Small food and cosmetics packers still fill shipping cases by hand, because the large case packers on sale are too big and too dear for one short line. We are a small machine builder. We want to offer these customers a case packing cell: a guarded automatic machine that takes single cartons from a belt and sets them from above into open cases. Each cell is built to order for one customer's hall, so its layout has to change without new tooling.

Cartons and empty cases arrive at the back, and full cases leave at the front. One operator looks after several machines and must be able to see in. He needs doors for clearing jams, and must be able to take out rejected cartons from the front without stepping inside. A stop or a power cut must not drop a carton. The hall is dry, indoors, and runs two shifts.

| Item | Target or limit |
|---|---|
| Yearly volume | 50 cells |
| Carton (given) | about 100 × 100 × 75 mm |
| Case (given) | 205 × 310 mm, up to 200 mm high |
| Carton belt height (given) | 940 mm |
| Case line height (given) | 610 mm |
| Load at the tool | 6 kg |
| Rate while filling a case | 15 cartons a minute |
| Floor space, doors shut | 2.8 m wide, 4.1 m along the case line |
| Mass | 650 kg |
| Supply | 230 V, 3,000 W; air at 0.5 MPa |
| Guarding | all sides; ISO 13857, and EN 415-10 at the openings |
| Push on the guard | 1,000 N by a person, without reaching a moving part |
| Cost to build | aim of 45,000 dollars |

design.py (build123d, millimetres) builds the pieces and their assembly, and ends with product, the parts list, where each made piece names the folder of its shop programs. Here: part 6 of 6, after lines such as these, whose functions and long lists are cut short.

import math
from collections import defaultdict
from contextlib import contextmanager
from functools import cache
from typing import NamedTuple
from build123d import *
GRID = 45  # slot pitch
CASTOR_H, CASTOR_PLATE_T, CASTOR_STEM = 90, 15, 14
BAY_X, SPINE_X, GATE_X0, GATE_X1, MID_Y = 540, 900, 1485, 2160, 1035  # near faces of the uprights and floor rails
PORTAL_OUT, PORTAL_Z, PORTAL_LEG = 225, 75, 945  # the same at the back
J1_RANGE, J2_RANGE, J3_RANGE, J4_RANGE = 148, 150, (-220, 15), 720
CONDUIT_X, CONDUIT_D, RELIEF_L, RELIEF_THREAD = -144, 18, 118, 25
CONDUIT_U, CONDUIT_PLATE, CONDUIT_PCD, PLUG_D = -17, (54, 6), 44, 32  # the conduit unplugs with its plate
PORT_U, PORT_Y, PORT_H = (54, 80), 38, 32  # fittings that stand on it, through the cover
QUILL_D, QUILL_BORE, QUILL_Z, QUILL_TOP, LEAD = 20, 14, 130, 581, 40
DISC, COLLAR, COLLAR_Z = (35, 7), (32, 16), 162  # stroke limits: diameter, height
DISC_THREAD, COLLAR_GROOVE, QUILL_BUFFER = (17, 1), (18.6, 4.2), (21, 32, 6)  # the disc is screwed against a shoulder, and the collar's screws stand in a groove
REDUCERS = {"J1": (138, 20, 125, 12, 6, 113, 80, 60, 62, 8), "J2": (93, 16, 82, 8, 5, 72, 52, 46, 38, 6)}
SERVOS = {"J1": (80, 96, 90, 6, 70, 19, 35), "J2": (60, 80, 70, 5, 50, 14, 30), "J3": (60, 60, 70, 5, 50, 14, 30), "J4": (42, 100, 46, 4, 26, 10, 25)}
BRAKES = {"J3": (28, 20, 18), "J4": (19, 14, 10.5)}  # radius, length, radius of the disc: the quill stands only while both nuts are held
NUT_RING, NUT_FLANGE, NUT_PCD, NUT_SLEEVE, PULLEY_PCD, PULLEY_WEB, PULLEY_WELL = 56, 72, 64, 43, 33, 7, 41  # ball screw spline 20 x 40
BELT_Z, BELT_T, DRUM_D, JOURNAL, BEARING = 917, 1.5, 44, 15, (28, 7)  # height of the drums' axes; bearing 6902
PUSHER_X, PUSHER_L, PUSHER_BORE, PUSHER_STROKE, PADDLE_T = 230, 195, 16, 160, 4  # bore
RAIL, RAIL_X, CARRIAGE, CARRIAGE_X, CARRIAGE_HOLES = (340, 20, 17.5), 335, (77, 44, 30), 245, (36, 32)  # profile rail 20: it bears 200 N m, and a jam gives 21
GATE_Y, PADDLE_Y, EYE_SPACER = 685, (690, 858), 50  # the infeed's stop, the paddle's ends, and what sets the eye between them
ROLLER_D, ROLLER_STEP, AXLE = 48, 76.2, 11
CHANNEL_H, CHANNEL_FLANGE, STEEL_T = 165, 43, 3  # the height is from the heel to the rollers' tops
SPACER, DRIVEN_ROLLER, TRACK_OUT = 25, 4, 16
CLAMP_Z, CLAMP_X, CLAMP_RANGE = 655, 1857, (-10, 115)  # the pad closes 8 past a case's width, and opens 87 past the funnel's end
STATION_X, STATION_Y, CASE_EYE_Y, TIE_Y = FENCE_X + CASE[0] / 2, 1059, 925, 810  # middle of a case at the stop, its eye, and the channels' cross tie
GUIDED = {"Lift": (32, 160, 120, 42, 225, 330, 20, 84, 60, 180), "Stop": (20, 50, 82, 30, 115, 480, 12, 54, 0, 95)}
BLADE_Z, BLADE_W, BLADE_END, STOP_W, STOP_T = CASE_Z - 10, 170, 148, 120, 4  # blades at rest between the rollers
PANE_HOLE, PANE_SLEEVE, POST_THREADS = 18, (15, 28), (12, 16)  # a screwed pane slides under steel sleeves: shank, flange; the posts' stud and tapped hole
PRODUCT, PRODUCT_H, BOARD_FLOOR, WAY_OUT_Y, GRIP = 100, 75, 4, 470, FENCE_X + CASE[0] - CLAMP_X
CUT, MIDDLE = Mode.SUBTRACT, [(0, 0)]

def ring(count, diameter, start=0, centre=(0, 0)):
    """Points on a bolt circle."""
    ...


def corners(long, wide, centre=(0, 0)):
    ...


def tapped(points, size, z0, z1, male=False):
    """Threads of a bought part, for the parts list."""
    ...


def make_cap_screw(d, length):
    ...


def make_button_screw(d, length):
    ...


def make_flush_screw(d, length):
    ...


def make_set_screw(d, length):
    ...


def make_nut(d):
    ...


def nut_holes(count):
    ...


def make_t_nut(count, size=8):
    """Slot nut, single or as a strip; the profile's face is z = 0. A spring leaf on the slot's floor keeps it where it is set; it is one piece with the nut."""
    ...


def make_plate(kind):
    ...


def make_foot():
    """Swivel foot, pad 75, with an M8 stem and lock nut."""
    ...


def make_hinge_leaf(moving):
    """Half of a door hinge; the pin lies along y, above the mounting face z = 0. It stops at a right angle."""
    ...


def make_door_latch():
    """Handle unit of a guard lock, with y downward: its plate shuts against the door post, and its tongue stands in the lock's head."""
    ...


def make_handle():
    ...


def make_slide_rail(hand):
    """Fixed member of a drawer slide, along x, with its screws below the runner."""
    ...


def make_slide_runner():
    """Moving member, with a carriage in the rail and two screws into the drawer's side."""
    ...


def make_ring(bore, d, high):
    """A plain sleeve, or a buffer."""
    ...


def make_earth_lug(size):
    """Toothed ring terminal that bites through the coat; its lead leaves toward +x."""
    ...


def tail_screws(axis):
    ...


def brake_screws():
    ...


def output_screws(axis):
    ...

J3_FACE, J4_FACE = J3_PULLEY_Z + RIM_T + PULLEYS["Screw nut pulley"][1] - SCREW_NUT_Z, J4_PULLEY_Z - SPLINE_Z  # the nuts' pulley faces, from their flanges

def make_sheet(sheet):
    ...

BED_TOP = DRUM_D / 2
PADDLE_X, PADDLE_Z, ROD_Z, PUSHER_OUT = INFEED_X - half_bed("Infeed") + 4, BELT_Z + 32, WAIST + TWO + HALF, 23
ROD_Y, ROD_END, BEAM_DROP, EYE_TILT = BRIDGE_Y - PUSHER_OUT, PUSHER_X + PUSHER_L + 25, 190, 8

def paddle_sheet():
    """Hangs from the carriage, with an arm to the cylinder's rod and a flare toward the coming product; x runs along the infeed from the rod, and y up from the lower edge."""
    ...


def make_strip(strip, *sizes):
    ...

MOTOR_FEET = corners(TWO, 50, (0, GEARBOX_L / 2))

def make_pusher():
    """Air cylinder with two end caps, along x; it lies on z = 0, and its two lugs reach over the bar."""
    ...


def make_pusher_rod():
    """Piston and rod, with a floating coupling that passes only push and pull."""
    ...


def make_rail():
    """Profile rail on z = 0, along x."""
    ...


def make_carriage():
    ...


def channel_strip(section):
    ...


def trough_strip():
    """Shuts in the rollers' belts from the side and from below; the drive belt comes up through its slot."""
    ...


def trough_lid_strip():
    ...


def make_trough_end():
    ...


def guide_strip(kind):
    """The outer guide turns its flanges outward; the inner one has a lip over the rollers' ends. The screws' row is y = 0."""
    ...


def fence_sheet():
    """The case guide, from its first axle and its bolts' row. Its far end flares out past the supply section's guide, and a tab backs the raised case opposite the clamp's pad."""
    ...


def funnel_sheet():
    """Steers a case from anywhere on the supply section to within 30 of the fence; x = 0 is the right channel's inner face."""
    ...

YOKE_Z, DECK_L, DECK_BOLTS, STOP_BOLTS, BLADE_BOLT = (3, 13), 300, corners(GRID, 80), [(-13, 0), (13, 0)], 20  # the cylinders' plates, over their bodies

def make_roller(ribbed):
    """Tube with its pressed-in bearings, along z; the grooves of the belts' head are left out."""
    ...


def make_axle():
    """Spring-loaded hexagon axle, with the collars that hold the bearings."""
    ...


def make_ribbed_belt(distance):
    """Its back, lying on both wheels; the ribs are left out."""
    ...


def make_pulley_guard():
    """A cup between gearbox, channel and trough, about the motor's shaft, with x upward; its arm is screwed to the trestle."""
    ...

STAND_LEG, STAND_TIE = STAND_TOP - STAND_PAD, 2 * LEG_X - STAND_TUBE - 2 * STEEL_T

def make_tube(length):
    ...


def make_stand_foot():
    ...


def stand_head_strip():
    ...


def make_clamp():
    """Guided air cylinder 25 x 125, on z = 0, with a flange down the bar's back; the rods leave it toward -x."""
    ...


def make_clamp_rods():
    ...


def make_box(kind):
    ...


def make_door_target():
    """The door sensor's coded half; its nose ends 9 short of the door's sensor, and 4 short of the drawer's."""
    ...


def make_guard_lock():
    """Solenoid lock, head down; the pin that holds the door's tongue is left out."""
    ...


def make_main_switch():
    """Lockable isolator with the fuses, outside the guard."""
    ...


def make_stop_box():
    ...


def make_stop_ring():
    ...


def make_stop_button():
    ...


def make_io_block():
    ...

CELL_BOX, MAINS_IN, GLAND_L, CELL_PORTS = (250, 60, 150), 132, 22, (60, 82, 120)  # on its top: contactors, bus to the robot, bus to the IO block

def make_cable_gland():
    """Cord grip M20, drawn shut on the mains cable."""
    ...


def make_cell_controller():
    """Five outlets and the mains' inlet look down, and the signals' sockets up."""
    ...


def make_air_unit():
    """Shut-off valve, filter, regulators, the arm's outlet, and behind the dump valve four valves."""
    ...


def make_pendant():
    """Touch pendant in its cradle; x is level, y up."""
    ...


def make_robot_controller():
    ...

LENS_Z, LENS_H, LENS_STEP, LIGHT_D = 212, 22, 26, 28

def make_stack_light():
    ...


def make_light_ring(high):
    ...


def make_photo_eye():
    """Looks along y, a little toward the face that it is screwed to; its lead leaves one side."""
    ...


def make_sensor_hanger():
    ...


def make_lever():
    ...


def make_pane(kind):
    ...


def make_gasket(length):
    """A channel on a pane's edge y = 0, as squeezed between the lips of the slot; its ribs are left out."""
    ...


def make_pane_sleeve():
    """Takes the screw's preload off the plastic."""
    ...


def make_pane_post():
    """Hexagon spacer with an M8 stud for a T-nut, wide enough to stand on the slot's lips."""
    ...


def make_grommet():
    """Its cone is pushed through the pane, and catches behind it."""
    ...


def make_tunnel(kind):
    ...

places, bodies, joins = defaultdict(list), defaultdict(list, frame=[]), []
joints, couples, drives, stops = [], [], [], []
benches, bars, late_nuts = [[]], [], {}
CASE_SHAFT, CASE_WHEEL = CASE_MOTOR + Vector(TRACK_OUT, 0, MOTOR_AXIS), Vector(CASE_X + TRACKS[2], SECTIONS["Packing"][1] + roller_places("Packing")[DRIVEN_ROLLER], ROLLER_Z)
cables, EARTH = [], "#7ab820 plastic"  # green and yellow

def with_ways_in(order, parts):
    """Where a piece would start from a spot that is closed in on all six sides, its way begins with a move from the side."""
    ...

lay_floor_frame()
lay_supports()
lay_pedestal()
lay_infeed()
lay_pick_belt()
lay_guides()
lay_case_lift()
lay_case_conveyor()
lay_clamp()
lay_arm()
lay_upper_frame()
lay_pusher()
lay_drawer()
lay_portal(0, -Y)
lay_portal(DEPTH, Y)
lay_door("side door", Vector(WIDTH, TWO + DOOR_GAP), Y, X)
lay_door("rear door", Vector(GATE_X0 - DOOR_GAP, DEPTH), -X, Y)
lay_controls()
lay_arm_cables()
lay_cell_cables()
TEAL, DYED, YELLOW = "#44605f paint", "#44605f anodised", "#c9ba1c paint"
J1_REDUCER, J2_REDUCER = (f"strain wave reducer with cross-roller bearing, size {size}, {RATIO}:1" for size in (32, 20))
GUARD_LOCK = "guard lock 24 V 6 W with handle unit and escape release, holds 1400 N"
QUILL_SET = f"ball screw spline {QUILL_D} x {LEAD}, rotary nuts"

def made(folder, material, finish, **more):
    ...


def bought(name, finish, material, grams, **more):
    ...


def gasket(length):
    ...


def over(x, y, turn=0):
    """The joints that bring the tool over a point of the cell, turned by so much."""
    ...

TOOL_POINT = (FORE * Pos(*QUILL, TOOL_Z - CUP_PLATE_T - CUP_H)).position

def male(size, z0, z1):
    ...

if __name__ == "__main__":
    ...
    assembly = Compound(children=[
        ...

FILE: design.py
        *[at * make_ribbed_belt(ROLLER_STEP) for at in places["Roller belt"]],  # Roller belt
        *[at * make_sheet(fence_sheet) for at in places["Case guide"]],  # Case guide
        *[at * make_ring(8.4, 16, SPACER) for at in places["Spacer"]],  # Spacer
        *[at * make_strip(guide_strip, "inner") for at in places["Inner guide"]],  # Inner guide
        *[at * make_strip(trough_strip) for at in places["Belt trough"]],  # Belt trough
        *[at * make_trough_end() for at in places["Trough end"]],  # Trough end
        *[at * make_strip(trough_lid_strip) for at in places["Trough lid"]],  # Trough lid
        *[at * make_ribbed_belt((CASE_WHEEL - CASE_SHAFT).length) for at in places["Case drive belt"]],  # Case drive belt
        *[at * make_pulley_guard() for at in places["Pulley guard"]],  # Pulley guard
        *[at * make_strip(channel_strip, "Outfeed") for at in places["Outfeed channel"]],  # Outfeed channel
        *[at * make_roller(False) for at in places["Plain roller"]],  # Plain roller
        *[at * make_axle() for at in places["Plain roller axle"]],  # Plain roller axle
        *[at * make_tube(STAND_TIE) for at in places["Stand tie"]],  # Stand tie
        *[at * make_tube(STAND_LEG) for at in places["Stand leg"]],  # Stand leg
        *[at * make_stand_foot() for at in places["Stand foot"]],  # Stand foot
        *[at * make_strip(stand_head_strip) for at in places["Stand head"]],  # Stand head
        *[at * make_strip(guide_strip, "outer") for at in places["Outer guide"]],  # Outer guide
        *[at * make_strip(channel_strip, "Supply") for at in places["Supply channel"]],  # Supply channel
        *[at * make_sheet(funnel_sheet) for at in places["Funnel"]],  # Funnel
        *[at * make_clamp() for at in places["Clamp cylinder"]],  # Clamp cylinder
        *[at * make_clamp_rods() for at in places["Clamp rods"]],  # Clamp rods
        *[at * make_photo_eye() for at in places["Photo eye"]],  # Photo eye
        *[at * make_plate("Splice plate") for at in places["Splice plate"]],  # Splice plate
        *[at * make_rail() for at in places["Pusher rail"]],  # Pusher rail
        *[at * make_carriage() for at in places["Pusher carriage"]],  # Pusher carriage
        *[at * make_pusher() for at in places["Pusher cylinder"]],  # Pusher cylinder
        *[at * make_pusher_rod() for at in places["Pusher rods"]],  # Pusher rods
        *[at * make_sheet(paddle_sheet) for at in places["Paddle"]],  # Paddle
        *[at * make_sensor_hanger() for at in places["Sensor hanger"]],  # Sensor hanger
        *[at * make_ring(8.4, 16, EYE_SPACER) for at in places["Eye spacer"]],  # Eye spacer
        *[at * make_lever() for at in places["Clamping lever"]],  # Clamping lever
        *[at * make_handle() for at in places["Handle"]],  # Handle
        *[at * make_slide_rail(1) for at in places["Left slide rail"]],  # Left slide rail
        *[at * make_slide_runner() for at in places["Slide runner"]],  # Slide runner
        *[at * make_slide_rail(-1) for at in places["Right slide rail"]],  # Right slide rail
        *[at * make_plate("Angle plate") for at in places["Angle plate"]],  # Angle plate
        *[at * make_foot() for at in places["Foot"]],  # Foot
        *[at * make_hinge_leaf(False) for at in places["Hinge post leaf"]],  # Hinge post leaf
        *[at * make_hinge_leaf(True) for at in places["Hinge door leaf"]],  # Hinge door leaf
        *[at * make_door_latch() for at in places["Door latch"]],  # Door latch
        *[at * make_guard_lock() for at in places["Guard lock"]],  # Guard lock
        *[at * make_robot_controller() for at in places["Robot controller"]],  # Robot controller
        *[at * make_stop_box() for at in places["Stop box"]],  # Stop box
        *[at * make_stop_ring() for at in places["Stop ring"]],  # Stop ring
        *[at * make_stop_button() for at in places["Stop button"]],  # Stop button
        *[at * make_pendant() for at in places["Pendant"]],  # Pendant
        *[at * make_stop_ring() for at in places["Pendant stop ring"]],  # Pendant stop ring
        *[at * make_stop_button() for at in places["Pendant stop button"]],  # Pendant stop button
        *[at * make_box("Reset station") for at in places["Reset station"]],  # Reset station
        *[at * make_box("Door sensor") for at in places["Door sensor"]],  # Door sensor
        *[at * make_box("Safety module") for at in places["Safety module"]],  # Safety module
        *[at * make_io_block() for at in places["IO block"]],  # IO block
        *[at * make_box("Power supply") for at in places["Power supply"]],  # Power supply
        *[at * make_air_unit() for at in places["Air unit"]],  # Air unit
        *[at * make_main_switch() for at in places["Main switch"]],  # Main switch
        *[at * make_door_target() for at in places["Door target"]],  # Door target
        *[at * make_earth_lug(8) for at in places["Earth lug M8"]],  # Earth lug M8
        *[at * make_cell_controller() for at in places["Cell controller"]],  # Cell controller
        *[at * make_cable_gland() for at in places["Cable gland M20"]],  # Cable gland M20
        *[at * make_light_ring(LENS_H) for at in places["Green lens"]],  # Green lens
        *[at * make_light_ring(LENS_H) for at in places["Amber lens"]],  # Amber lens
        *[at * make_light_ring(LENS_H) for at in places["Red lens"]],  # Red lens
        *[at * make_stack_light() for at in places["Stack light"]],  # Stack light
        *[at * make_light_ring(34) for at in places["Light collar"]],  # Light collar
        *[at * make_pane("Front lower pane") for at in places["Front lower pane"]],  # Front lower pane
        *[at * make_pane("Hatch pane") for at in places["Hatch pane"]],  # Hatch pane
        *[at * make_pane("Front upper pane") for at in places["Front upper pane"]],  # Front upper pane
        *[at * make_pane("Rear lower pane") for at in places["Rear lower pane"]],  # Rear lower pane
        *[at * make_pane("Rear upper pane") for at in places["Rear upper pane"]],  # Rear upper pane
        *[at * make_pane("Right lower pane") for at in places["Right lower pane"]],  # Right lower pane
        *[at * make_pane("Lower side door pane") for at in places["Lower side door pane"]],  # Lower side door pane
        *[at * make_pane("Upper side door pane") for at in places["Upper side door pane"]],  # Upper side door pane
        *[at * make_pane("Lower rear door pane") for at in places["Lower rear door pane"]],  # Lower rear door pane
        *[at * make_pane("Upper rear door pane") for at in places["Upper rear door pane"]],  # Upper rear door pane
        *[at * make_pane("Conveyor pane") for at in places["Conveyor pane"]],  # Conveyor pane
        *[at * make_pane("Outfeed pane") for at in places["Outfeed pane"]],  # Outfeed pane
        *[at * make_pane("Supply pane") for at in places["Supply pane"]],  # Supply pane
        *[at * make_pane("Left lower pane") for at in places["Left lower pane"]],  # Left lower pane
        *[at * make_pane("Left upper pane") for at in places["Left upper pane"]],  # Left upper pane
        *[at * make_pane("Right upper pane") for at in places["Right upper pane"]],  # Right upper pane
        *[at * make_pane("Front gate pane") for at in places["Front gate pane"]],  # Front gate pane
        *[at * make_pane("Rear gate pane") for at in places["Rear gate pane"]],  # Rear gate pane
        *[at * make_pane("Drawer pane") for at in places["Drawer pane"]],  # Drawer pane
        *[at * make_tunnel("Outfeed tunnel") for at in places["Outfeed tunnel"]],  # Outfeed tunnel
        *[at * make_tunnel("Supply tunnel") for at in places["Supply tunnel"]],  # Supply tunnel
        *[at * make_tunnel("Supply tunnel mouth") for at in places["Supply tunnel mouth"]],  # Supply tunnel mouth
        *[at * make_tunnel("Infeed tunnel") for at in places["Infeed tunnel"]],  # Infeed tunnel
        *[at * make_gasket(90) for at in places["Slot gasket 90"]],  # Slot gasket 90
        *[at * make_gasket(180) for at in places["Slot gasket 180"]],  # Slot gasket 180
        *[at * make_gasket(360) for at in places["Slot gasket 360"]],  # Slot gasket 360
        *[at * make_gasket(450) for at in places["Slot gasket 450"]],  # Slot gasket 450
        *[at * make_gasket(540) for at in places["Slot gasket 540"]],  # Slot gasket 540
        *[at * make_gasket(630) for at in places["Slot gasket 630"]],  # Slot gasket 630
        *[at * make_gasket(720) for at in places["Slot gasket 720"]],  # Slot gasket 720
        *[at * make_gasket(810) for at in places["Slot gasket 810"]],  # Slot gasket 810
        *[at * make_gasket(1350) for at in places["Slot gasket 1350"]],  # Slot gasket 1350
        *[at * make_pane_sleeve() for at in places["Pane sleeve"]],  # Pane sleeve
        *[at * make_pane_post() for at in places["Pane post"]],  # Pane post
        *[at * make_grommet() for at in places["Grommet"]],  # Grommet
        *[at * make_button_screw(3, 5) for at in places["Button screw M3x5"]],  # Button screw M3x5
        *[at * make_button_screw(3, 8) for at in places["Button screw M3x8"]],  # Button screw M3x8
        *[at * make_button_screw(4, 8) for at in places["Button screw M4x8"]],  # Button screw M4x8
        *[at * make_button_screw(4, 10) for at in places["Button screw M4x10"]],  # Button screw M4x10
        *[at * make_button_screw(4, 12) for at in places["Button screw M4x12"]],  # Button screw M4x12
        *[at * make_button_screw(5, 8) for at in places["Button screw M5x8"]],  # Button screw M5x8
        *[at * make_button_screw(5, 14) for at in places["Button screw M5x14"]],  # Button screw M5x14
        *[at * make_button_screw(8, 12) for at in places["Button screw M8x12"]],  # Button screw M8x12
        *[at * make_button_screw(8, 14) for at in places["Button screw M8x14"]],  # Button screw M8x14
        *[at * make_button_screw(8, 16) for at in places["Button screw M8x16"]],  # Button screw M8x16
        *[at * make_button_screw(8, 20) for at in places["Button screw M8x20"]],  # Button screw M8x20
        *[at * make_button_screw(8, 40) for at in places["Button screw M8x40"]],  # Button screw M8x40
        *[at * make_cap_screw(3, 6) for at in places["Cap screw M3x6"]],  # Cap screw M3x6
        *[at * make_cap_screw(3, 12) for at in places["Cap screw M3x12"]],  # Cap screw M3x12
        *[at * make_cap_screw(3, 25) for at in places["Cap screw M3x25"]],  # Cap screw M3x25
        *[at * make_cap_screw(4, 12) for at in places["Cap screw M4x12"]],  # Cap screw M4x12
        *[at * make_cap_screw(4, 14) for at in places["Cap screw M4x14"]],  # Cap screw M4x14
        *[at * make_cap_screw(4, 16) for at in places["Cap screw M4x16"]],  # Cap screw M4x16
        *[at * make_cap_screw(4, 20) for at in places["Cap screw M4x20"]],  # Cap screw M4x20
        *[at * make_cap_screw(4, 22) for at in places["Cap screw M4x22"]],  # Cap screw M4x22
        *[at * make_cap_screw(5, 12) for at in places["Cap screw M5x12"]],  # Cap screw M5x12
        *[at * make_cap_screw(5, 16) for at in places["Cap screw M5x16"]],  # Cap screw M5x16
        *[at * make_cap_screw(5, 20) for at in places["Cap screw M5x20"]],  # Cap screw M5x20
        *[at * make_cap_screw(5, 30) for at in places["Cap screw M5x30"]],  # Cap screw M5x30
        *[at * make_cap_screw(5, 35) for at in places["Cap screw M5x35"]],  # Cap screw M5x35
        *[at * make_cap_screw(5, 60) for at in places["Cap screw M5x60"]],  # Cap screw M5x60
        *[at * make_cap_screw(6, 14) for at in places["Cap screw M6x14"]],  # Cap screw M6x14
        *[at * make_cap_screw(6, 16) for at in places["Cap screw M6x16"]],  # Cap screw M6x16
        *[at * make_cap_screw(6, 25) for at in places["Cap screw M6x25"]],  # Cap screw M6x25
        *[at * make_cap_screw(6, 45) for at in places["Cap screw M6x45"]],  # Cap screw M6x45
        *[at * make_cap_screw(8, 20) for at in places["Cap screw M8x20"]],  # Cap screw M8x20
        *[at * make_cap_screw(8, 25) for at in places["Cap screw M8x25"]],  # Cap screw M8x25
        *[at * make_cap_screw(8, 30) for at in places["Cap screw M8x30"]],  # Cap screw M8x30
        *[at * make_cap_screw(8, 70) for at in places["Cap screw M8x70"]],  # Cap screw M8x70
        *[at * make_cap_screw(10, 40) for at in places["Cap screw M10x40"]],  # Cap screw M10x40
        *[at * make_cap_screw(10, 50) for at in places["Cap screw M10x50"]],  # Cap screw M10x50
        *[at * make_flush_screw(3, 8) for at in places["Flush screw M3x8"]],  # Flush screw M3x8
        *[at * make_flush_screw(4, 10) for at in places["Flush screw M4x10"]],  # Flush screw M4x10
        *[at * make_flush_screw(4, 16) for at in places["Flush screw M4x16"]],  # Flush screw M4x16
        *[at * make_flush_screw(8, 25) for at in places["Flush screw M8x25"]],  # Flush screw M8x25
        *[at * make_flush_screw(8, 30) for at in places["Flush screw M8x30"]],  # Flush screw M8x30
        *[at * make_nut(4) for at in places["Nut M4"]],  # Nut M4
        *[at * make_nut(5) for at in places["Nut M5"]],  # Nut M5
        *[at * make_nut(8) for at in places["Nut M8"]],  # Nut M8
        *[at * make_set_screw(4, 5) for at in places["Set screw M4x5"]],  # Set screw M4x5
        *[at * make_set_screw(4, 6) for at in places["Set screw M4x6"]],  # Set screw M4x6
        *[at * make_t_nut(1, 5) for at in places["T-nut 1xM5"]],  # T-nut 1xM5
        *[at * make_t_nut(1) for at in places["T-nut 1xM8"]],  # T-nut 1xM8
        *[at * make_t_nut(2) for at in places["T-nut 2xM8"]],  # T-nut 2xM8
        *[at * make_t_nut(3) for at in places["T-nut 3xM8"]],  # T-nut 3xM8
        *[at * make_t_nut(4) for at in places["T-nut 4xM8"]],  # T-nut 4xM8
    ])

    pieces = {
        "Bar 45x45x180": made("bar_45x45x180", "aluminium 6063-T6", DYED),
        "Bar 45x45x225": made("bar_45x45x225", "aluminium 6063-T6", DYED),
        "Bar 45x45x240": made("bar_45x45x240", "aluminium 6063-T6", DYED),
        "Bar 45x45x250": made("bar_45x45x250", "aluminium 6063-T6", DYED),
        "Bar 45x45x360": made("bar_45x45x360", "aluminium 6063-T6", DYED),
        "Bar 45x45x405": made("bar_45x45x405", "aluminium 6063-T6", DYED),
        "Bar 45x45x420": made("bar_45x45x420", "aluminium 6063-T6", DYED),
        "Bar 45x45x450": made("bar_45x45x450", "aluminium 6063-T6", DYED),
        "Bar 45x45x495": made("bar_45x45x495", "aluminium 6063-T6", DYED),
        "Bar 45x45x585": made("bar_45x45x585", "aluminium 6063-T6", DYED),
        "Bar 45x45x607.5": made("bar_45x45x607_5", "aluminium 6063-T6", DYED),
        "Bar 45x45x620": made("bar_45x45x620", "aluminium 6063-T6", DYED),
        "Bar 45x45x630": made("bar_45x45x630", "aluminium 6063-T6", DYED),
        "Bar 45x45x675": made("bar_45x45x675", "aluminium 6063-T6", DYED),
        "Bar 45x45x755": made("bar_45x45x755", "aluminium 6063-T6", DYED),
        "Bar 45x45x785": made("bar_45x45x785", "aluminium 6063-T6", DYED),
        "Bar 45x45x810": made("bar_45x45x810", "aluminium 6063-T6", DYED),
        "Bar 45x45x845": made("bar_45x45x845", "aluminium 6063-T6", DYED),
        "Bar 45x45x945": made("bar_45x45x945", "aluminium 6063-T6", DYED),
        "Bar 45x45x1710": made("bar_45x45x1710", "aluminium 6063-T6", DYED),
        "Bar 45x45x1835": made("bar_45x45x1835", "aluminium 6063-T6", DYED),
        "Bar 45x45x1880": made("bar_45x45x1880", "aluminium 6063-T6", DYED),
        "Bar 45x90x225": made("bar_45x90x225", "aluminium 6063-T6", DYED),
        "Bar 45x90x300": made("bar_45x90x300", "aluminium 6063-T6", DYED),
        "Bar 45x90x450": made("bar_45x90x450", "aluminium 6063-T6", DYED),
        "Bar 45x90x495": made("bar_45x90x495", "aluminium 6063-T6", DYED),
        "Bar 45x90x585": made("bar_45x90x585", "aluminium 6063-T6", DYED),
        "Bar 45x90x675": made("bar_45x90x675", "aluminium 6063-T6", DYED),
        "Bar 45x90x755": made("bar_45x90x755", "aluminium 6063-T6", DYED),
        "Bar 45x90x845": made("bar_45x90x845", "aluminium 6063-T6", DYED),
        "Bar 45x90x855": made("bar_45x90x855", "aluminium 6063-T6", DYED),
        "Bar 45x90x1395": made("bar_45x90x1395", "aluminium 6063-T6", DYED),
        "Bar 45x90x1710": made("bar_45x90x1710", "aluminium 6063-T6", DYED),
        "Bar 45x90x1755": made("bar_45x90x1755", "aluminium 6063-T6", DYED),
        "Bar 45x90x1800": made("bar_45x90x1800", "aluminium 6063-T6", DYED),
        "Bar 45x90x1935": made("bar_45x90x1935", "aluminium 6063-T6", DYED),
        "Bar 90x90x675": made("bar_90x90x675", "aluminium 6063-T6", DYED),
        "Bar 90x90x1395": made("bar_90x90x1395", "aluminium 6063-T6", DYED),
        "Bar 90x90x1710": made("bar_90x90x1710", "aluminium 6063-T6", DYED),
        "Bar 90x90x1800": made("bar_90x90x1800", "aluminium 6063-T6", DYED),
        "Bar 90x90x1845": made("bar_90x90x1845", "aluminium 6063-T6", DYED),
        "Bar 90x90x2160": made("bar_90x90x2160", "aluminium 6063-T6", DYED),
        "Leg 45x45x945": made("leg_45x45x945", "aluminium 6063-T6", DYED),
        "Post 90x90x1935": made("post_90x90x1935", "aluminium 6063-T6", DYED),
        "Post 90x90x2025": made("post_90x90x2025", "aluminium 6063-T6", DYED),
        "Corner plate": made("corner_plate", "aluminium 6061-T6", DYED),
        "Square plate": made("square_plate", "aluminium 6061-T6", DYED),
        "Small gusset": made("small_gusset", "aluminium A380", TEAL),
        "Tall gusset": made("tall_gusset", "aluminium A380", TEAL),
        "Castor plate": made("castor_plate", "aluminium 6061-T6", DYED),
        "Castor": bought("levelling castor 250 kg, stem M12", "#c4c4c4 paint", "aluminium", 720, threads=tapped([(0, 0)], 12, CASTOR_H, CASTOR_H + CASTOR_STEM, True)),
        "Short strap": made("short_strap", "aluminium 6061-T6", DYED),
        "Long strap": made("long_strap", "aluminium 6061-T6", DYED),
        "Column": made("column", "aluminium 6063-T6", DYED),
        "Floor plate": made("floor_plate", "aluminium 6061-T6", TEAL),
        "Top plate": made("top_plate", "aluminium 6061-T6", TEAL),
        "Seat plate": made("seat_plate", "aluminium 6061-T6", "aluminium"),
        "Dowel 6x20": {"bought": "ISO2338 6x20"},
        "Base": made("base", "aluminium A356", "#25211f paint"),
        "J1 motor flange": made("j1_motor_flange", "aluminium 6061-T6", "aluminium"),
        "O-ring 70x2": {"bought": "ORING 70x2"},
        "J1 servo": bought("AC servo motor 200 V 750 W with shaft seal", "black paint", "aluminium", 2000, threads=tapped(tail_screws("J1"), 3, SERVOS["J1"][1], SERVOS["J1"][1] - 9)),
        "J1 rotor": bought("AC servo motor 200 V 750 W with shaft seal", "steel", "steel", 600, threads=tapped(MIDDLE, 5, -SERVOS["J1"][6], 12 - SERVOS["J1"][6])),
        "J1 encoder": bought("absolute encoder 20 bit 5 V with 3.6 V backup, for flange 80", "#b02018 plastic", "PBT-GF30", 150),
        "J1 wave generator": bought(J1_REDUCER, "steel", "steel", 300),
        "O-ring 100x2": {"bought": "ORING 100x2"},
        "J1 reducer": bought(J1_REDUCER, "steel", "steel", 1900),
        "J1 flexspline": bought(J1_REDUCER, "steel", "steel", 1000, threads=tapped(output_screws("J1"), REDUCERS["J1"][9], REDUCERS["J1"][7], REDUCERS["J1"][7] - 15)),
        "Conduit relief": bought("swivel conduit gland M25 with spiral relief", "black plastic", "PA6", 40, threads=male(RELIEF_THREAD, 0, -11)),
        "Connector panel": made("connector_panel", "steel DC01", "#25211f paint"),
        "Power socket": bought("circular power socket M20, 14 poles, 250 V, 5 A and 15 A peak", "nickel", "brass", 45, threads=male(20, 0, -9)),
        "Lock nut M20": bought("gland lock nut M20", "nickel", "brass", 6, threads=tapped(MIDDLE, 20, 0, 4)),
        "Encoder socket": bought("circular signal socket M16, 12 poles", "nickel", "brass", 28, threads=male(16, 0, -9)),
        "Lock nut M16": bought("gland lock nut M16", "nickel", "brass", 5, threads=tapped(MIDDLE, 16, 0, 4)),
        "Air union": bought("bulkhead push-in union M12, tube 4", "nickel", "brass", 12, threads=male(12, 0, -9)),
        "Lock nut M12": bought("gland lock nut M12", "nickel", "brass", 4, threads=tapped(MIDDLE, 12, 0, 4)),
        "Standoff M3x15": bought("hexagon spacer M3 x 15, tapped at both ends", "zinc steel", "steel", 2, threads=tapped(MIDDLE, 3, 0, 7.2) + tapped(MIDDLE, 3, 15, 7.8)),
        "Battery board": made("battery_board", "FR4", "green plastic"),
        "Earth lug M5": bought("toothed ring terminal M5, 2.5 mm2", "nickel", "copper", 2),
        "Base floor": made("base_floor", "steel DC01", "zinc steel"),
        "Link": made("link", "aluminium A356", YELLOW),
        "J1 buffer": bought("polyurethane buffer 30 x 22 on a steel sleeve for M10", "black rubber", "rubber", 25),
        "J2 buffer": bought("polyurethane buffer ring 10 x 16 x 6", "black rubber", "rubber", 1),
        "Hub cap": made("hub_cap", "aluminium 6061-T6", YELLOW),
        "Forearm": made("forearm", "aluminium A356", YELLOW),
        "Dowel 4x12": {"bought": "ISO2338 4x12"},
        "O-ring 50x2": {"bought": "ORING 50x2"},
        "J2 servo": bought("AC servo motor 200 V 400 W with shaft seal", "black paint", "aluminium", 950, threads=tapped(tail_screws("J2"), 3, SERVOS["J2"][1], SERVOS["J2"][1] - 9)),
        "J2 rotor": bought("AC servo motor 200 V 400 W with shaft seal", "steel", "steel", 300, threads=tapped(MIDDLE, 5, -SERVOS["J2"][6], 12 - SERVOS["J2"][6])),
        "J2 encoder": bought("absolute encoder 20 bit 5 V with 3.6 V backup, for flange 60", "#b02018 plastic", "PBT-GF30", 90),
        "J2 wave generator": bought(J2_REDUCER, "steel", "steel", 100),
        "O-ring 58x2": {"bought": "ORING 58x2"},
        "J2 reducer": bought(J2_REDUCER, "steel", "steel", 580),
        "J2 flexspline": bought(J2_REDUCER, "steel", "steel", 300, threads=tapped(output_screws("J2"), REDUCERS["J2"][9], REDUCERS["J2"][7], REDUCERS["J2"][7] - 15)),
        "Spline nut bearing": bought(QUILL_SET, "steel", "steel", 220),

        "Spline nut": bought(QUILL_SET, "steel", "steel", 350, threads=tapped(ring(4, PULLEY_PCD, 45), 4, J4_FACE, J4_FACE - 9)),
        "Spline nut pulley": made("spline_nut_pulley", "aluminium 6061-T6", "aluminium"),
        "Turn belt": bought("toothed belt 600-5M-10", "black rubber", "rubber", 22),
        "Nut plate": made("nut_plate", "aluminium 6061-T6", "aluminium"),
        "Screw nut bearing": bought(QUILL_SET, "steel", "steel", 220),
        "Screw nut": bought(QUILL_SET, "steel", "steel", 330, threads=tapped(ring(4, PULLEY_PCD, 45), 4, J3_FACE, J3_FACE + 9)),
        "Quill": bought(QUILL_SET, "steel", "steel", 560, threads=[{"male": True, "d": DISC_THREAD[0], "pitch": DISC_THREAD[1], "from": [0, 0, QUILL_TOP], "to": [0, 0, QUILL_TOP - DISC[1]]}]),
        "Quill buffer": bought("polyurethane buffer ring 21 x 32 x 6", "black rubber", "rubber", 3),
        "Lift belt": bought("toothed belt 450-5M-12", "black rubber", "rubber", 20),
        "Screw nut pulley": made("screw_nut_pulley", "aluminium 6061-T6", "aluminium"),
        "Standoff M5x35": bought("hexagon spacer M5 x 35, male and female", "zinc steel", "steel", 16, threads=male(5, 0, -8) + tapped(MIDDLE, 5, 35, 23)),
        "J4 motor plate": made("j4_motor_plate", "mild steel S235", "zinc steel"),
        "J4 servo": bought("AC servo motor 200 V 100 W with 5:1 planetary head", "black paint", "aluminium", 700, threads=tapped(tail_screws("J4"), 3, SERVOS["J4"][1], SERVOS["J4"][1] - 9)),
        "J4 rotor": bought("AC servo motor 200 V 100 W with 5:1 planetary head", "steel", "steel", 130),
        "J4 brake": bought("spring-applied brake 24 V 6 W, 0.32 N m", "steel", "steel", 100),
        "J4 brake disc": bought("spring-applied brake 24 V 6 W, 0.32 N m", "steel", "steel", 7),
        "J4 encoder": bought("absolute encoder 20 bit 5 V with 3.6 V backup, for flange 42", "#b02018 plastic", "PBT-GF30", 50),
        "Turn motor pulley": made("turn_motor_pulley", "aluminium 6061-T6", "aluminium"),
        "Standoff M5x55": bought("hexagon spacer M5 x 55, male and female", "zinc steel", "steel", 25, threads=male(5, 0, -8) + tapped(MIDDLE, 5, 55, 43)),
        "J3 motor plate": made("j3_motor_plate", "mild steel S235", "zinc steel"),
        "J3 servo": bought("AC servo motor 200 V 200 W", "black paint", "aluminium", 650, threads=tapped(brake_screws(), 4, SERVOS["J3"][1], SERVOS["J3"][1] - 9)),
        "J3 rotor": bought("AC servo motor 200 V 200 W", "steel", "steel", 200),
        "J3 brake": bought("spring-applied brake 24 V 7 W, 1.3 N m", "steel", "steel", 280, threads=tapped(tail_screws("J3"), 3, BRAKES["J3"][1], BRAKES["J3"][1] - 9)),
        "J3 brake disc": bought("spring-applied brake 24 V 7 W, 1.3 N m", "steel", "steel", 20),
        "J3 encoder": bought("absolute encoder 20 bit 5 V with 3.6 V backup, for flange 60", "#b02018 plastic", "PBT-GF30", 90),
        "Lift motor pulley": made("lift_motor_pulley", "aluminium 6061-T6", "aluminium"),
        "Standoff M3x50": bought("hexagon spacer M3 x 50, male and female", "zinc steel", "steel", 8, threads=male(3, 0, -4.8) + tapped(MIDDLE, 3, 50, 42.8)),
        "Forearm board": made("forearm_board", "FR4", "green plastic"),
        "Standoff M5x150": bought("hexagon spacer M5 x 150, male and female", "aluminium", "aluminium", 25, threads=male(5, 0, -8) + tapped(MIDDLE, 5, 150, 138)),
        "Harness bracket": made("harness_bracket", "mild steel S235", "zinc steel"),
        "Harness socket": bought("hybrid flange socket 32, 26 poles and one air way, 250 V, 5 A and 15 A peak", "black plastic", "PA6", 30),
        "Ejector": bought("two-stage vacuum ejector 56 l/min, 24 V 2 W, normally open, with check valve, blow-off and vacuum switch", "black plastic", "PA6", 90, threads=tapped([(u, 0) for u in PORT_U], 12, 0, STEEL_T + PORT_H, True)),
        "Cover": made("cover", "ABS V0", YELLOW),
        "Conduit plate": made("conduit_plate", "aluminium 6061-T6", YELLOW),
        "Harness plug": bought("hybrid plug 32 for a gland M25, 26 poles and one air way, 250 V, 5 A and 15 A peak", "black plastic", "PA6", 20, threads=tapped(MIDDLE, RELIEF_THREAD, -CONDUIT_PLATE[1], -11.5)),
        "Signal socket": bought("sensor socket M12, 8 poles", "black plastic", "brass", 12, threads=male(12, 0, -9)),
        "Brake release button": bought("push button M12, 24 V 2 A", "nickel", "brass", 10, threads=male(12, 0, -9)),
        "Top collar": made("top_collar", "stainless steel 304", "stainless steel"),
        "Lower collar": made("lower_collar", "stainless steel 304", "stainless steel"),
        "Elbow cap": made("elbow_cap", "aluminium 6061-T6", YELLOW),
        "Tool hub": made("tool_hub", "aluminium 6061-T6", "aluminium"),
        "Tool clamp": made("tool_clamp", "mild steel S235", "zinc steel"),
        "Rotary fitting": bought("rotary push-in fitting M8, tube 6", "nickel", "brass", 14, threads=male(8, 0, -7)),
        "Cup plate": made("cup_plate", "aluminium 6061-T6", "aluminium"),
        "Suction cup": bought("bellows suction cup 40, nipple M8 with gasket", "blue plastic", "aluminium", 14, threads=male(8, 0, 6.5)),
        "Saddle": made("saddle", "mild steel S235", TEAL),
        "Infeed bed": made("infeed_bed", "stainless steel 304", "stainless steel"),
        "Infeed head drum": made("infeed_head_drum", "aluminium 6061-T6", "aluminium"),
        "Bearing inner ring": {"bought": "BEARING 6902"},
        "Bearing outer ring": {"bought": "BEARING 6902"},
        "Infeed drum": made("infeed_drum", "aluminium 6061-T6", "aluminium"),
        "Infeed drive drum": made("infeed_drive_drum", "aluminium 6061-T6", "aluminium"),
        "Infeed belt": bought("conveyor belt, white polyurethane, endless, 152 wide", "#d8d6d2 rubber", "rubber", 1000),
        "Right end plate": made("right_end_plate", "aluminium 6061-T6", "#25211f paint"),
        "Left end plate": made("left_end_plate", "aluminium 6061-T6", "#25211f paint"),
        "Right tail plate": made("right_tail_plate", "aluminium 6061-T6", "#25211f paint"),
        "Left tail plate": made("left_tail_plate", "aluminium 6061-T6", "#25211f paint"),
        "Drive plate": made("drive_plate", "aluminium 6061-T6", "#25211f paint"),
        "Take-up block": made("take_up_block", "aluminium 6061-T6", "#25211f paint"),
        "Long key": bought("parallel key DIN 6885 A 5 x 5 x 36", "steel", "steel", 7),
        "Worm gearmotor": bought("worm gear motor 230 V 180 W, 15:1, hollow shaft 14", "#9a9a9a paint", "aluminium", 7500),
        "Worm gearmotor output": bought("worm gear motor 230 V 180 W, 15:1, hollow shaft 14", "steel", "steel", 300),
        "Infeed stop": made("infeed_stop", "mild steel S235", TEAL),
        "Dead plate": made("dead_plate", "stainless steel 304", "stainless steel"),
        "Pick motor bed": made("pick_motor_bed", "mild steel S235", "#25211f paint"),
        "Gearmotor": bought("helical gear motor 230 V 180 W, 8:1", "#9a9a9a paint", "aluminium", 8500, threads=tapped(MOTOR_FEET, 8, 0, 16)),
        "Gearmotor shaft": bought("helical gear motor 230 V 180 W, 8:1", "steel", "steel", 350),
        "Belt drive pulley": made("belt_drive_pulley", "aluminium 6061-T6", "aluminium"),
        "Pulley flange": made("pulley_flange", "aluminium 6061-T6", "aluminium"),
        "Pick bed": made("pick_bed", "stainless steel 304", "stainless steel"),
        "Pick tail drum": made("pick_tail_drum", "aluminium 6061-T6", "aluminium"),
        "Pick drive drum": made("pick_drive_drum", "aluminium 6061-T6", "aluminium"),
        "Pick belt": bought("conveyor belt, white polyurethane, endless, 520 wide, 3 N/mm at 1 %", "#d8d6d2 rubber", "rubber", 1000),
        "Short key": bought("parallel key DIN 6885 A 5 x 5 x 20", "steel", "steel", 4),
        "Low belt foot": made("low_belt_foot", "mild steel S235", "#25211f paint"),
        "Tall belt foot": made("tall_belt_foot", "mild steel S235", "#25211f paint"),
        "Pick drive belt": bought("toothed belt 465-5M-12", "black rubber", "rubber", 20),
        "Pick drive hood": made("pick_drive_hood", "PA12", "black plastic"),
        "Hood lid": made("hood_lid", "aluminium 6061-T6", "#25211f paint"),
        "End cap": bought("profile end cap 45 x 45, barbed peg", "black plastic", "PA6", 7),
        "Large gusset": made("large_gusset", "aluminium A380", TEAL),
        "Lift cylinder": bought("guided air cylinder 32 x 160, with throttle elbows", "aluminium", "aluminium", 2500),
        "Lift rods": bought("guided air cylinder 32 x 160, with throttle elbows", "steel", "steel", 2600),
        "Lift blade": made("lift_blade", "mild steel S235", "zinc steel"),
        "Stop cylinder": bought("guided air cylinder 20 x 50, with throttle elbows", "aluminium", "aluminium", 700),
        "Stop rods": bought("guided air cylinder 20 x 50, with throttle elbows", "steel", "steel", 450, threads=tapped(STOP_BOLTS, 6, *YOKE_Z[::-1])),
        "Stop blade": made("stop_blade", "mild steel S235", "zinc steel"),
        "Case motor bed": made("case_motor_bed", "mild steel S235", "#25211f paint"),
        "Ribbed pulley": made("ribbed_pulley", "aluminium 6061-T6", "aluminium"),
        "Packing channel": made("packing_channel", "mild steel S235", "#25211f paint"),
        "Ribbed roller": bought("conveyor roller 48 x 380, ribbed, spring axle 11 hexagon", "#d0d0cc paint", "steel", 620),
        "Ribbed roller axle": bought("conveyor roller 48 x 380, ribbed, spring axle 11 hexagon", "zinc steel", "steel", 330),
        "Roller belt": bought("ribbed belt PJ 290, 3 ribs, elastic", "black rubber", "rubber", 6),
        "Case guide": made("case_guide", "mild steel S235", "#4a4440 paint"),
        "Spacer": bought("spacer sleeve 8.4 x 16 x 25", "zinc steel", "steel", 28),
        "Inner guide": made("inner_guide", "mild steel S235", "#25211f paint"),
        "Belt trough": made("belt_trough", "steel DC01", "#d0d0cc paint"),
        "Trough end": made("trough_end", "steel DC01", "#d0d0cc paint"),
        "Trough lid": made("trough_lid", "steel DC01", "#d0d0cc paint"),
        "Case drive belt": bought("ribbed belt PJ 442, 3 ribs, elastic", "black rubber", "rubber", 9),
        "Pulley guard": made("pulley_guard", "PA12", "#d0d0cc plastic"),
        "Outfeed channel": made("outfeed_channel", "mild steel S235", "#25211f paint"),
        "Plain roller": bought("conveyor roller 48 x 380, plain, spring axle 11 hexagon", "#d0d0cc paint", "steel", 620),
        "Plain roller axle": bought("conveyor roller 48 x 380, plain, spring axle 11 hexagon", "zinc steel", "steel", 330),
        "Stand tie": made("stand_tie", "mild steel S235", "#25211f paint"),
        "Stand leg": made("stand_leg", "mild steel S235", "#25211f paint"),
        "Stand foot": made("stand_foot", "mild steel S235", "#25211f paint"),
        "Stand head": made("stand_head", "mild steel S235", "#25211f paint"),
        "Outer guide": made("outer_guide", "mild steel S235", "#25211f paint"),
        "Supply channel": made("supply_channel", "mild steel S235", "#25211f paint"),
        "Funnel": made("funnel", "mild steel S235", "#25211f paint"),
        "Clamp cylinder": bought("guided air cylinder 25 x 125, with throttle elbows", "aluminium", "aluminium", 1500),
        "Clamp rods": bought("guided air cylinder 25 x 125, with throttle elbows", "steel", "steel", 900),
        "Photo eye": bought("photo eye 24 V 0.5 W on its bracket", "black plastic", "ABS", 35),
        "Splice plate": made("splice_plate", "aluminium 6061-T6", DYED),
        "Pusher rail": bought("linear guide 20, rail 340 with one carriage", "steel", "steel", 750),
        "Pusher carriage": bought("linear guide 20, rail 340 with one carriage", "steel", "steel", 300, threads=tapped(corners(*CARRIAGE_HOLES), 5, CARRIAGE[2], CARRIAGE[2] - 10)),
        "Pusher cylinder": bought("air cylinder 16 x 160, with floating coupling and throttle elbows", "#25211f paint", "aluminium", 700),
        "Pusher rods": bought("air cylinder 16 x 160, with floating coupling and throttle elbows", "steel", "steel", 100, threads=[{"male": False, "d": 6, "pitch": 1, "from": [ROD_END - PUSHER_X, 0, PUSHER_OUT], "to": [ROD_END - PUSHER_X - 12, 0, PUSHER_OUT]}]),
        "Paddle": made("paddle", "mild steel S235", TEAL),
        "Sensor hanger": made("sensor_hanger", "aluminium 6061-T6", DYED),
        "Eye spacer": bought("spacer sleeve 8.4 x 16 x 50", "zinc steel", "steel", 56),
        "Clamping lever": bought("adjustable clamping lever M8 x 16", "black plastic", "zinc", 70, threads=male(8, 0, -16)),
        "Handle": bought("bridge handle, holes at 135", "black plastic", "PA6", 110),
        "Left slide rail": bought("drawer slide 720, travel 450, 60 kg, with hold-in detent", "zinc steel", "steel", 1500),
        "Slide runner": bought("drawer slide 720, travel 450, 60 kg, with hold-in detent", "zinc steel", "steel", 900),
        "Right slide rail": bought("drawer slide 720, travel 450, 60 kg, with hold-in detent", "zinc steel", "steel", 1500),
        "Angle plate": made("angle_plate", "aluminium 6061-T6", DYED),
        "Foot": bought("swivel foot 75, stem M8", "black plastic", "steel", 130, threads=tapped([(0, 0)], 8, PORTAL_Z, PORTAL_Z + 16, True)),
        "Hinge post leaf": bought("profile hinge 70 x 84, stop at 90 degrees", TEAL, "zinc", 130),
        "Hinge door leaf": bought("profile hinge 70 x 84, stop at 90 degrees", TEAL, "zinc", 110),
        "Door latch": bought(GUARD_LOCK, "dark grey paint", "aluminium", 520),
        "Guard lock": bought(GUARD_LOCK, "#a01020 plastic", "ABS", 450),
        "Robot controller": bought("four-axis robot controller 230 V 2 kVA with fieldbus, safe stop and dynamic braking", "#25211f paint", "steel", 9000),
        "Stop box": bought("emergency stop station, 2 NC, 24 V", "#25211f paint", "ABS", 200),
        "Stop ring": bought("emergency stop station, 2 NC, 24 V", "yellow plastic", "ABS", 8),
        "Stop button": bought("emergency stop station, 2 NC, 24 V", "red plastic", "ABS", 25),
        "Pendant": bought("touch pendant 24 V 15 W with emergency stop and cradle", "#6c6a68 paint", "aluminium", 2600),
        "Pendant stop ring": bought("touch pendant 24 V 15 W with emergency stop and cradle", "yellow plastic", "ABS", 8),
        "Pendant stop button": bought("touch pendant 24 V 15 W with emergency stop and cradle", "red plastic", "ABS", 25),
        "Reset station": bought("reset and access request station 24 V", "#25211f paint", "ABS", 300),
        "Door sensor": bought("coded door sensor 24 V", "#d8d8d8 plastic", "ABS", 60),
        "Safety module": bought("safety relay module, two channels, 24 V", "#77797a paint", "ABS", 550),
        "IO block": bought("fieldbus IO block 24 V, 12 x M12", "#25211f paint", "aluminium", 700),
        "Power supply": bought("power supply 230 V to 24 V 120 W", "#25211f paint", "ABS", 700),
        "Air unit": bought("air service unit with two regulators, dump valve and four 24 V valves", "#25211f paint", "aluminium", 1400),
        "Main switch": bought("lockable main switch 230 V 20 A with 16 A fuses and earth terminal", "#8a8e90 plastic", "ABS", 600),
        "Door target": bought("actuator of the coded door sensor", "#d8d8d8 plastic", "ABS", 40),
        "Earth lug M8": bought("toothed ring terminal M8, 2.5 mm2", "nickel", "copper", 2),
        "Cell controller": bought("cell controller 230 V with fieldbus, fused outlets and three inverters", "#8a8e90 paint", "aluminium", 3200, threads=[{"male": False, "d": 20, "pitch": 1.5, "from": [-CELL_BOX[0] / 2, 0, MAINS_IN], "to": [9 - CELL_BOX[0] / 2, 0, MAINS_IN]}]),
        "Cable gland M20": bought("cable gland M20, for cables of 7 to 13", "nickel", "brass", 30, threads=male(20, 0, -8)),
        "Green lens": bought("stack light 24 V 3 W, three lamps, on a pole", "#30e860 plastic", "PC", 8),
        "Amber lens": bought("stack light 24 V 3 W, three lamps, on a pole", "#e8c890 plastic", "PC", 8),
        "Red lens": bought("stack light 24 V 3 W, three lamps, on a pole", "#e86060 plastic", "PC", 8),
        "Stack light": bought("stack light 24 V 3 W, three lamps, on a pole", "#25211f paint", "aluminium", 160, threads=male(8, 0, -10)),
        "Light collar": bought("stack light 24 V 3 W, three lamps, on a pole", "aluminium", "aluminium", 25),
        "Front lower pane": made("front_lower_pane", "PC", "clear"),
        "Hatch pane": made("hatch_pane", "PC", "clear"),
        "Front upper pane": made("front_upper_pane", "PC", "clear"),
        "Rear lower pane": made("rear_lower_pane", "PC", "clear"),
        "Rear upper pane": made("rear_upper_pane", "PC", "clear"),
        "Right lower pane": made("right_lower_pane", "PC", "clear"),
        "Lower side door pane": made("lower_side_door_pane", "PC", "clear"),
        "Upper side door pane": made("upper_side_door_pane", "PC", "clear"),
        "Lower rear door pane": made("lower_rear_door_pane", "PC", "clear"),
        "Upper rear door pane": made("upper_rear_door_pane", "PC", "clear"),
        "Conveyor pane": made("conveyor_pane", "PC", "clear"),
        "Outfeed pane": made("outfeed_pane", "PC", "clear"),
        "Supply pane": made("supply_pane", "PC", "clear"),
        "Left lower pane": made("left_lower_pane", "PC", "clear"),
        "Left upper pane": made("left_upper_pane", "PC", "clear"),
        "Right upper pane": made("right_upper_pane", "PC", "clear"),
        "Front gate pane": made("front_gate_pane", "PC", "clear"),
        "Rear gate pane": made("rear_gate_pane", "PC", "clear"),
        "Drawer pane": made("drawer_pane", "PC", "clear"),
        "Outfeed tunnel": made("outfeed_tunnel", "PET", "clear"),
        "Supply tunnel": made("supply_tunnel", "PET", "clear"),
        "Supply tunnel mouth": made("supply_tunnel_mouth", "PET", "clear"),
        "Infeed tunnel": made("infeed_tunnel", "PET", "clear"),
        "Slot gasket 90": gasket(90),
        "Slot gasket 180": gasket(180),
        "Slot gasket 360": gasket(360),
        "Slot gasket 450": gasket(450),
        "Slot gasket 540": gasket(540),
        "Slot gasket 630": gasket(630),
        "Slot gasket 720": gasket(720),
        "Slot gasket 810": gasket(810),
        "Slot gasket 1350": gasket(1350),
        "Pane sleeve": bought("flanged spacer sleeve 8.4 x 15 x 4, flange 28 x 2", "zinc steel", "steel", 13),
        "Pane post": bought("hexagon spacer M8 x 45, male and female", "zinc steel", "steel", 87, threads=male(8, 0, -POST_THREADS[0]) + tapped(MIDDLE, 8, GRID, GRID - POST_THREADS[1])),
        "Grommet": bought("cable grommet 11 x 20, for a wall of 4", "black rubber", "rubber EPDM", 3),
        "Button screw M3x5": {"bought": "ISO7380 M3x5", "finish": "blackened steel"},
        "Button screw M3x8": {"bought": "ISO7380 M3x8", "finish": "blackened steel"},
        "Button screw M4x8": {"bought": "ISO7380 M4x8", "finish": "blackened steel"},
        "Button screw M4x10": {"bought": "ISO7380 M4x10", "finish": "blackened steel"},
        "Button screw M4x12": {"bought": "ISO7380 M4x12", "finish": "blackened steel"},
        "Button screw M5x8": {"bought": "ISO7380 M5x8", "finish": "blackened steel"},
        "Button screw M5x14": {"bought": "ISO7380 M5x14", "finish": "blackened steel"},
        "Button screw M8x12": {"bought": "ISO7380 M8x12", "finish": "blackened steel"},
        "Button screw M8x14": {"bought": "ISO7380 M8x14", "finish": "blackened steel"},
        "Button screw M8x16": {"bought": "ISO7380 M8x16", "finish": "blackened steel"},
        "Button screw M8x20": {"bought": "ISO7380 M8x20", "finish": "blackened steel"},
        "Button screw M8x40": {"bought": "ISO7380 M8x40", "finish": "blackened steel"},
        "Cap screw M3x6": {"bought": "ISO4762 M3x6", "finish": "blackened steel"},
        "Cap screw M3x12": {"bought": "ISO4762 M3x12", "finish": "blackened steel"},
        "Cap screw M3x25": {"bought": "ISO4762 M3x25", "finish": "blackened steel"},
        "Cap screw M4x12": {"bought": "ISO4762 M4x12", "finish": "blackened steel"},
        "Cap screw M4x14": {"bought": "ISO4762 M4x14", "finish": "blackened steel"},
        "Cap screw M4x16": {"bought": "ISO4762 M4x16", "finish": "blackened steel"},
        "Cap screw M4x20": {"bought": "ISO4762 M4x20", "finish": "blackened steel"},
        "Cap screw M4x22": {"bought": "ISO4762 M4x22", "finish": "blackened steel"},
        "Cap screw M5x12": {"bought": "ISO4762 M5x12", "finish": "blackened steel"},
        "Cap screw M5x16": {"bought": "ISO4762 M5x16", "finish": "blackened steel"},
        "Cap screw M5x20": {"bought": "ISO4762 M5x20", "finish": "blackened steel"},
        "Cap screw M5x30": {"bought": "ISO4762 M5x30", "finish": "blackened steel"},
        "Cap screw M5x35": bought("socket cap screw M5 x 35, fully threaded", "blackened steel", "steel", 6, threads=male(5, 0, -35)),
        "Cap screw M5x60": bought("socket cap screw M5 x 60, fully threaded", "blackened steel", "steel", 9, threads=male(5, 0, -60)),
        "Cap screw M6x14": {"bought": "ISO4762 M6x14", "finish": "blackened steel"},
        "Cap screw M6x16": {"bought": "ISO4762 M6x16", "finish": "blackened steel"},
        "Cap screw M6x25": {"bought": "ISO4762 M6x25", "finish": "blackened steel"},
        "Cap screw M6x45": {"bought": "ISO4762 M6x45", "finish": "blackened steel"},
        "Cap screw M8x20": {"bought": "ISO4762 M8x20", "finish": "blackened steel"},
        "Cap screw M8x25": {"bought": "ISO4762 M8x25", "finish": "blackened steel"},
        "Cap screw M8x30": {"bought": "ISO4762 M8x30", "finish": "blackened steel"},
        "Cap screw M8x70": {"bought": "ISO4762 M8x70", "finish": "blackened steel"},
        "Cap screw M10x40": {"bought": "ISO4762 M10x40", "finish": "blackened steel"},
        "Cap screw M10x50": {"bought": "ISO4762 M10x50", "finish": "blackened steel"},
        "Flush screw M3x8": {"bought": "ISO10642 M3x8", "finish": "blackened steel"},
        "Flush screw M4x10": {"bought": "ISO10642 M4x10", "finish": "blackened steel"},
        "Flush screw M4x16": {"bought": "ISO10642 M4x16", "finish": "blackened steel"},
        "Flush screw M8x25": {"bought": "ISO10642 M8x25", "finish": "blackened steel"},
        "Flush screw M8x30": {"bought": "ISO10642 M8x30", "finish": "blackened steel"},
        "Nut M4": {"bought": "ISO4032 M4"},
        "Nut M5": {"bought": "ISO4032 M5"},
        "Nut M8": {"bought": "ISO4032 M8"},
        "Set screw M4x5": {"bought": "ISO4026 M4x5", "finish": "blackened steel"},
        "Set screw M4x6": {"bought": "ISO4026 M4x6", "finish": "blackened steel"},
        "T-nut 1xM5": bought("T-slot nut with spring leaf, slot 10, 1 x M5", "zinc steel", "steel", 19, threads=tapped(nut_holes(1), 5, -1, -9.5)),
        "T-nut 1xM8": bought("T-slot nut with spring leaf, slot 10, 1 x M8", "zinc steel", "steel", 17, threads=tapped(nut_holes(1), 8, -1, -9.5)),
        "T-nut 2xM8": bought("T-slot nut with spring leaf, slot 10, 2 x M8", "zinc steel", "steel", 61, threads=tapped(nut_holes(2), 8, -1, -9.5)),
        "T-nut 3xM8": bought("T-slot nut with spring leaf, slot 10, 3 x M8", "zinc steel", "steel", 105, threads=tapped(nut_holes(3), 8, -1, -9.5)),
        "T-nut 4xM8": bought("T-slot nut with spring leaf, slot 10, 4 x M8", "zinc steel", "steel", 149, threads=tapped(nut_holes(4), 8, -1, -9.5)),
    }
    copies = [f"{piece}-{k + 1}" for piece in pieces for k in range(len(places[piece]))]

    product = {
        "name": "SCARA case packing cell",
        "yearly": 50,
        "pieces": pieces,
        "bodies": bodies,
        "joins": joins,
        "joints": joints,
        "stops": stops,
        "couples": couples,
        "drives": drives,
        "tools": [{"on": "Cup plate-1", "at": list(TOOL_POINT), "payload_kg": 6}],
        "cables": cables,
        "order": with_ways_in(benches[0], zip(copies, (copy.bounding_box(optimal=False) for copy in assembly.children))),
        "show": [
            {"move": {"infeed": -300, "case clamp": CLAMP_RANGE[1], "case stop": GUIDED["Stop"][1]}, "seconds": 0.5},
            {"move": {"pusher": PUSHER_STROKE, "case rollers": 630}, "seconds": 0.6},
            {"move": {"pusher": 0, "pick motor": 1100, "case clamp": GRIP, "J3": J3_RANGE[1], **over(SPINE_X - PRODUCT / 2, GATE_Y + PRODUCT / 2, -90)}, "seconds": 1.1},
            {"move": {"J3": BELT_Z + BED_TOP + BELT_T + PRODUCT_H - TOOL_POINT.Z, "case clamp": GRIP + 15}, "seconds": 0.3},
            {"move": {"J3": J3_RANGE[1], "case lift": GUIDED["Lift"][1]}, "seconds": 0.6},
            {"move": {"case clamp": GRIP, **over(SPINE_X - PRODUCT / 2, WAY_OUT_Y, -90)}, "seconds": 0.5},
            {"move": over(STATION_X, STATION_Y, 90), "seconds": 1},
            {"move": {"J3": BLADE_Z + GUIDED["Lift"][1] + BOARD_FLOOR + PRODUCT_H - TOOL_POINT.Z}, "seconds": 0.4},
            {"move": {"J3": 0, "case clamp": CLAMP_RANGE[1]}, "seconds": 0.4},
            {"move": {"case lift": 0, "case stop": 0}, "seconds": 0.6},
            {"move": {"J1": 0, "J2": 0, "J4": 0, "case rollers": 1400}, "seconds": 0.7}],
        "spec": {"grams": 650000, "volts": 230, "watts": 3000},
    }
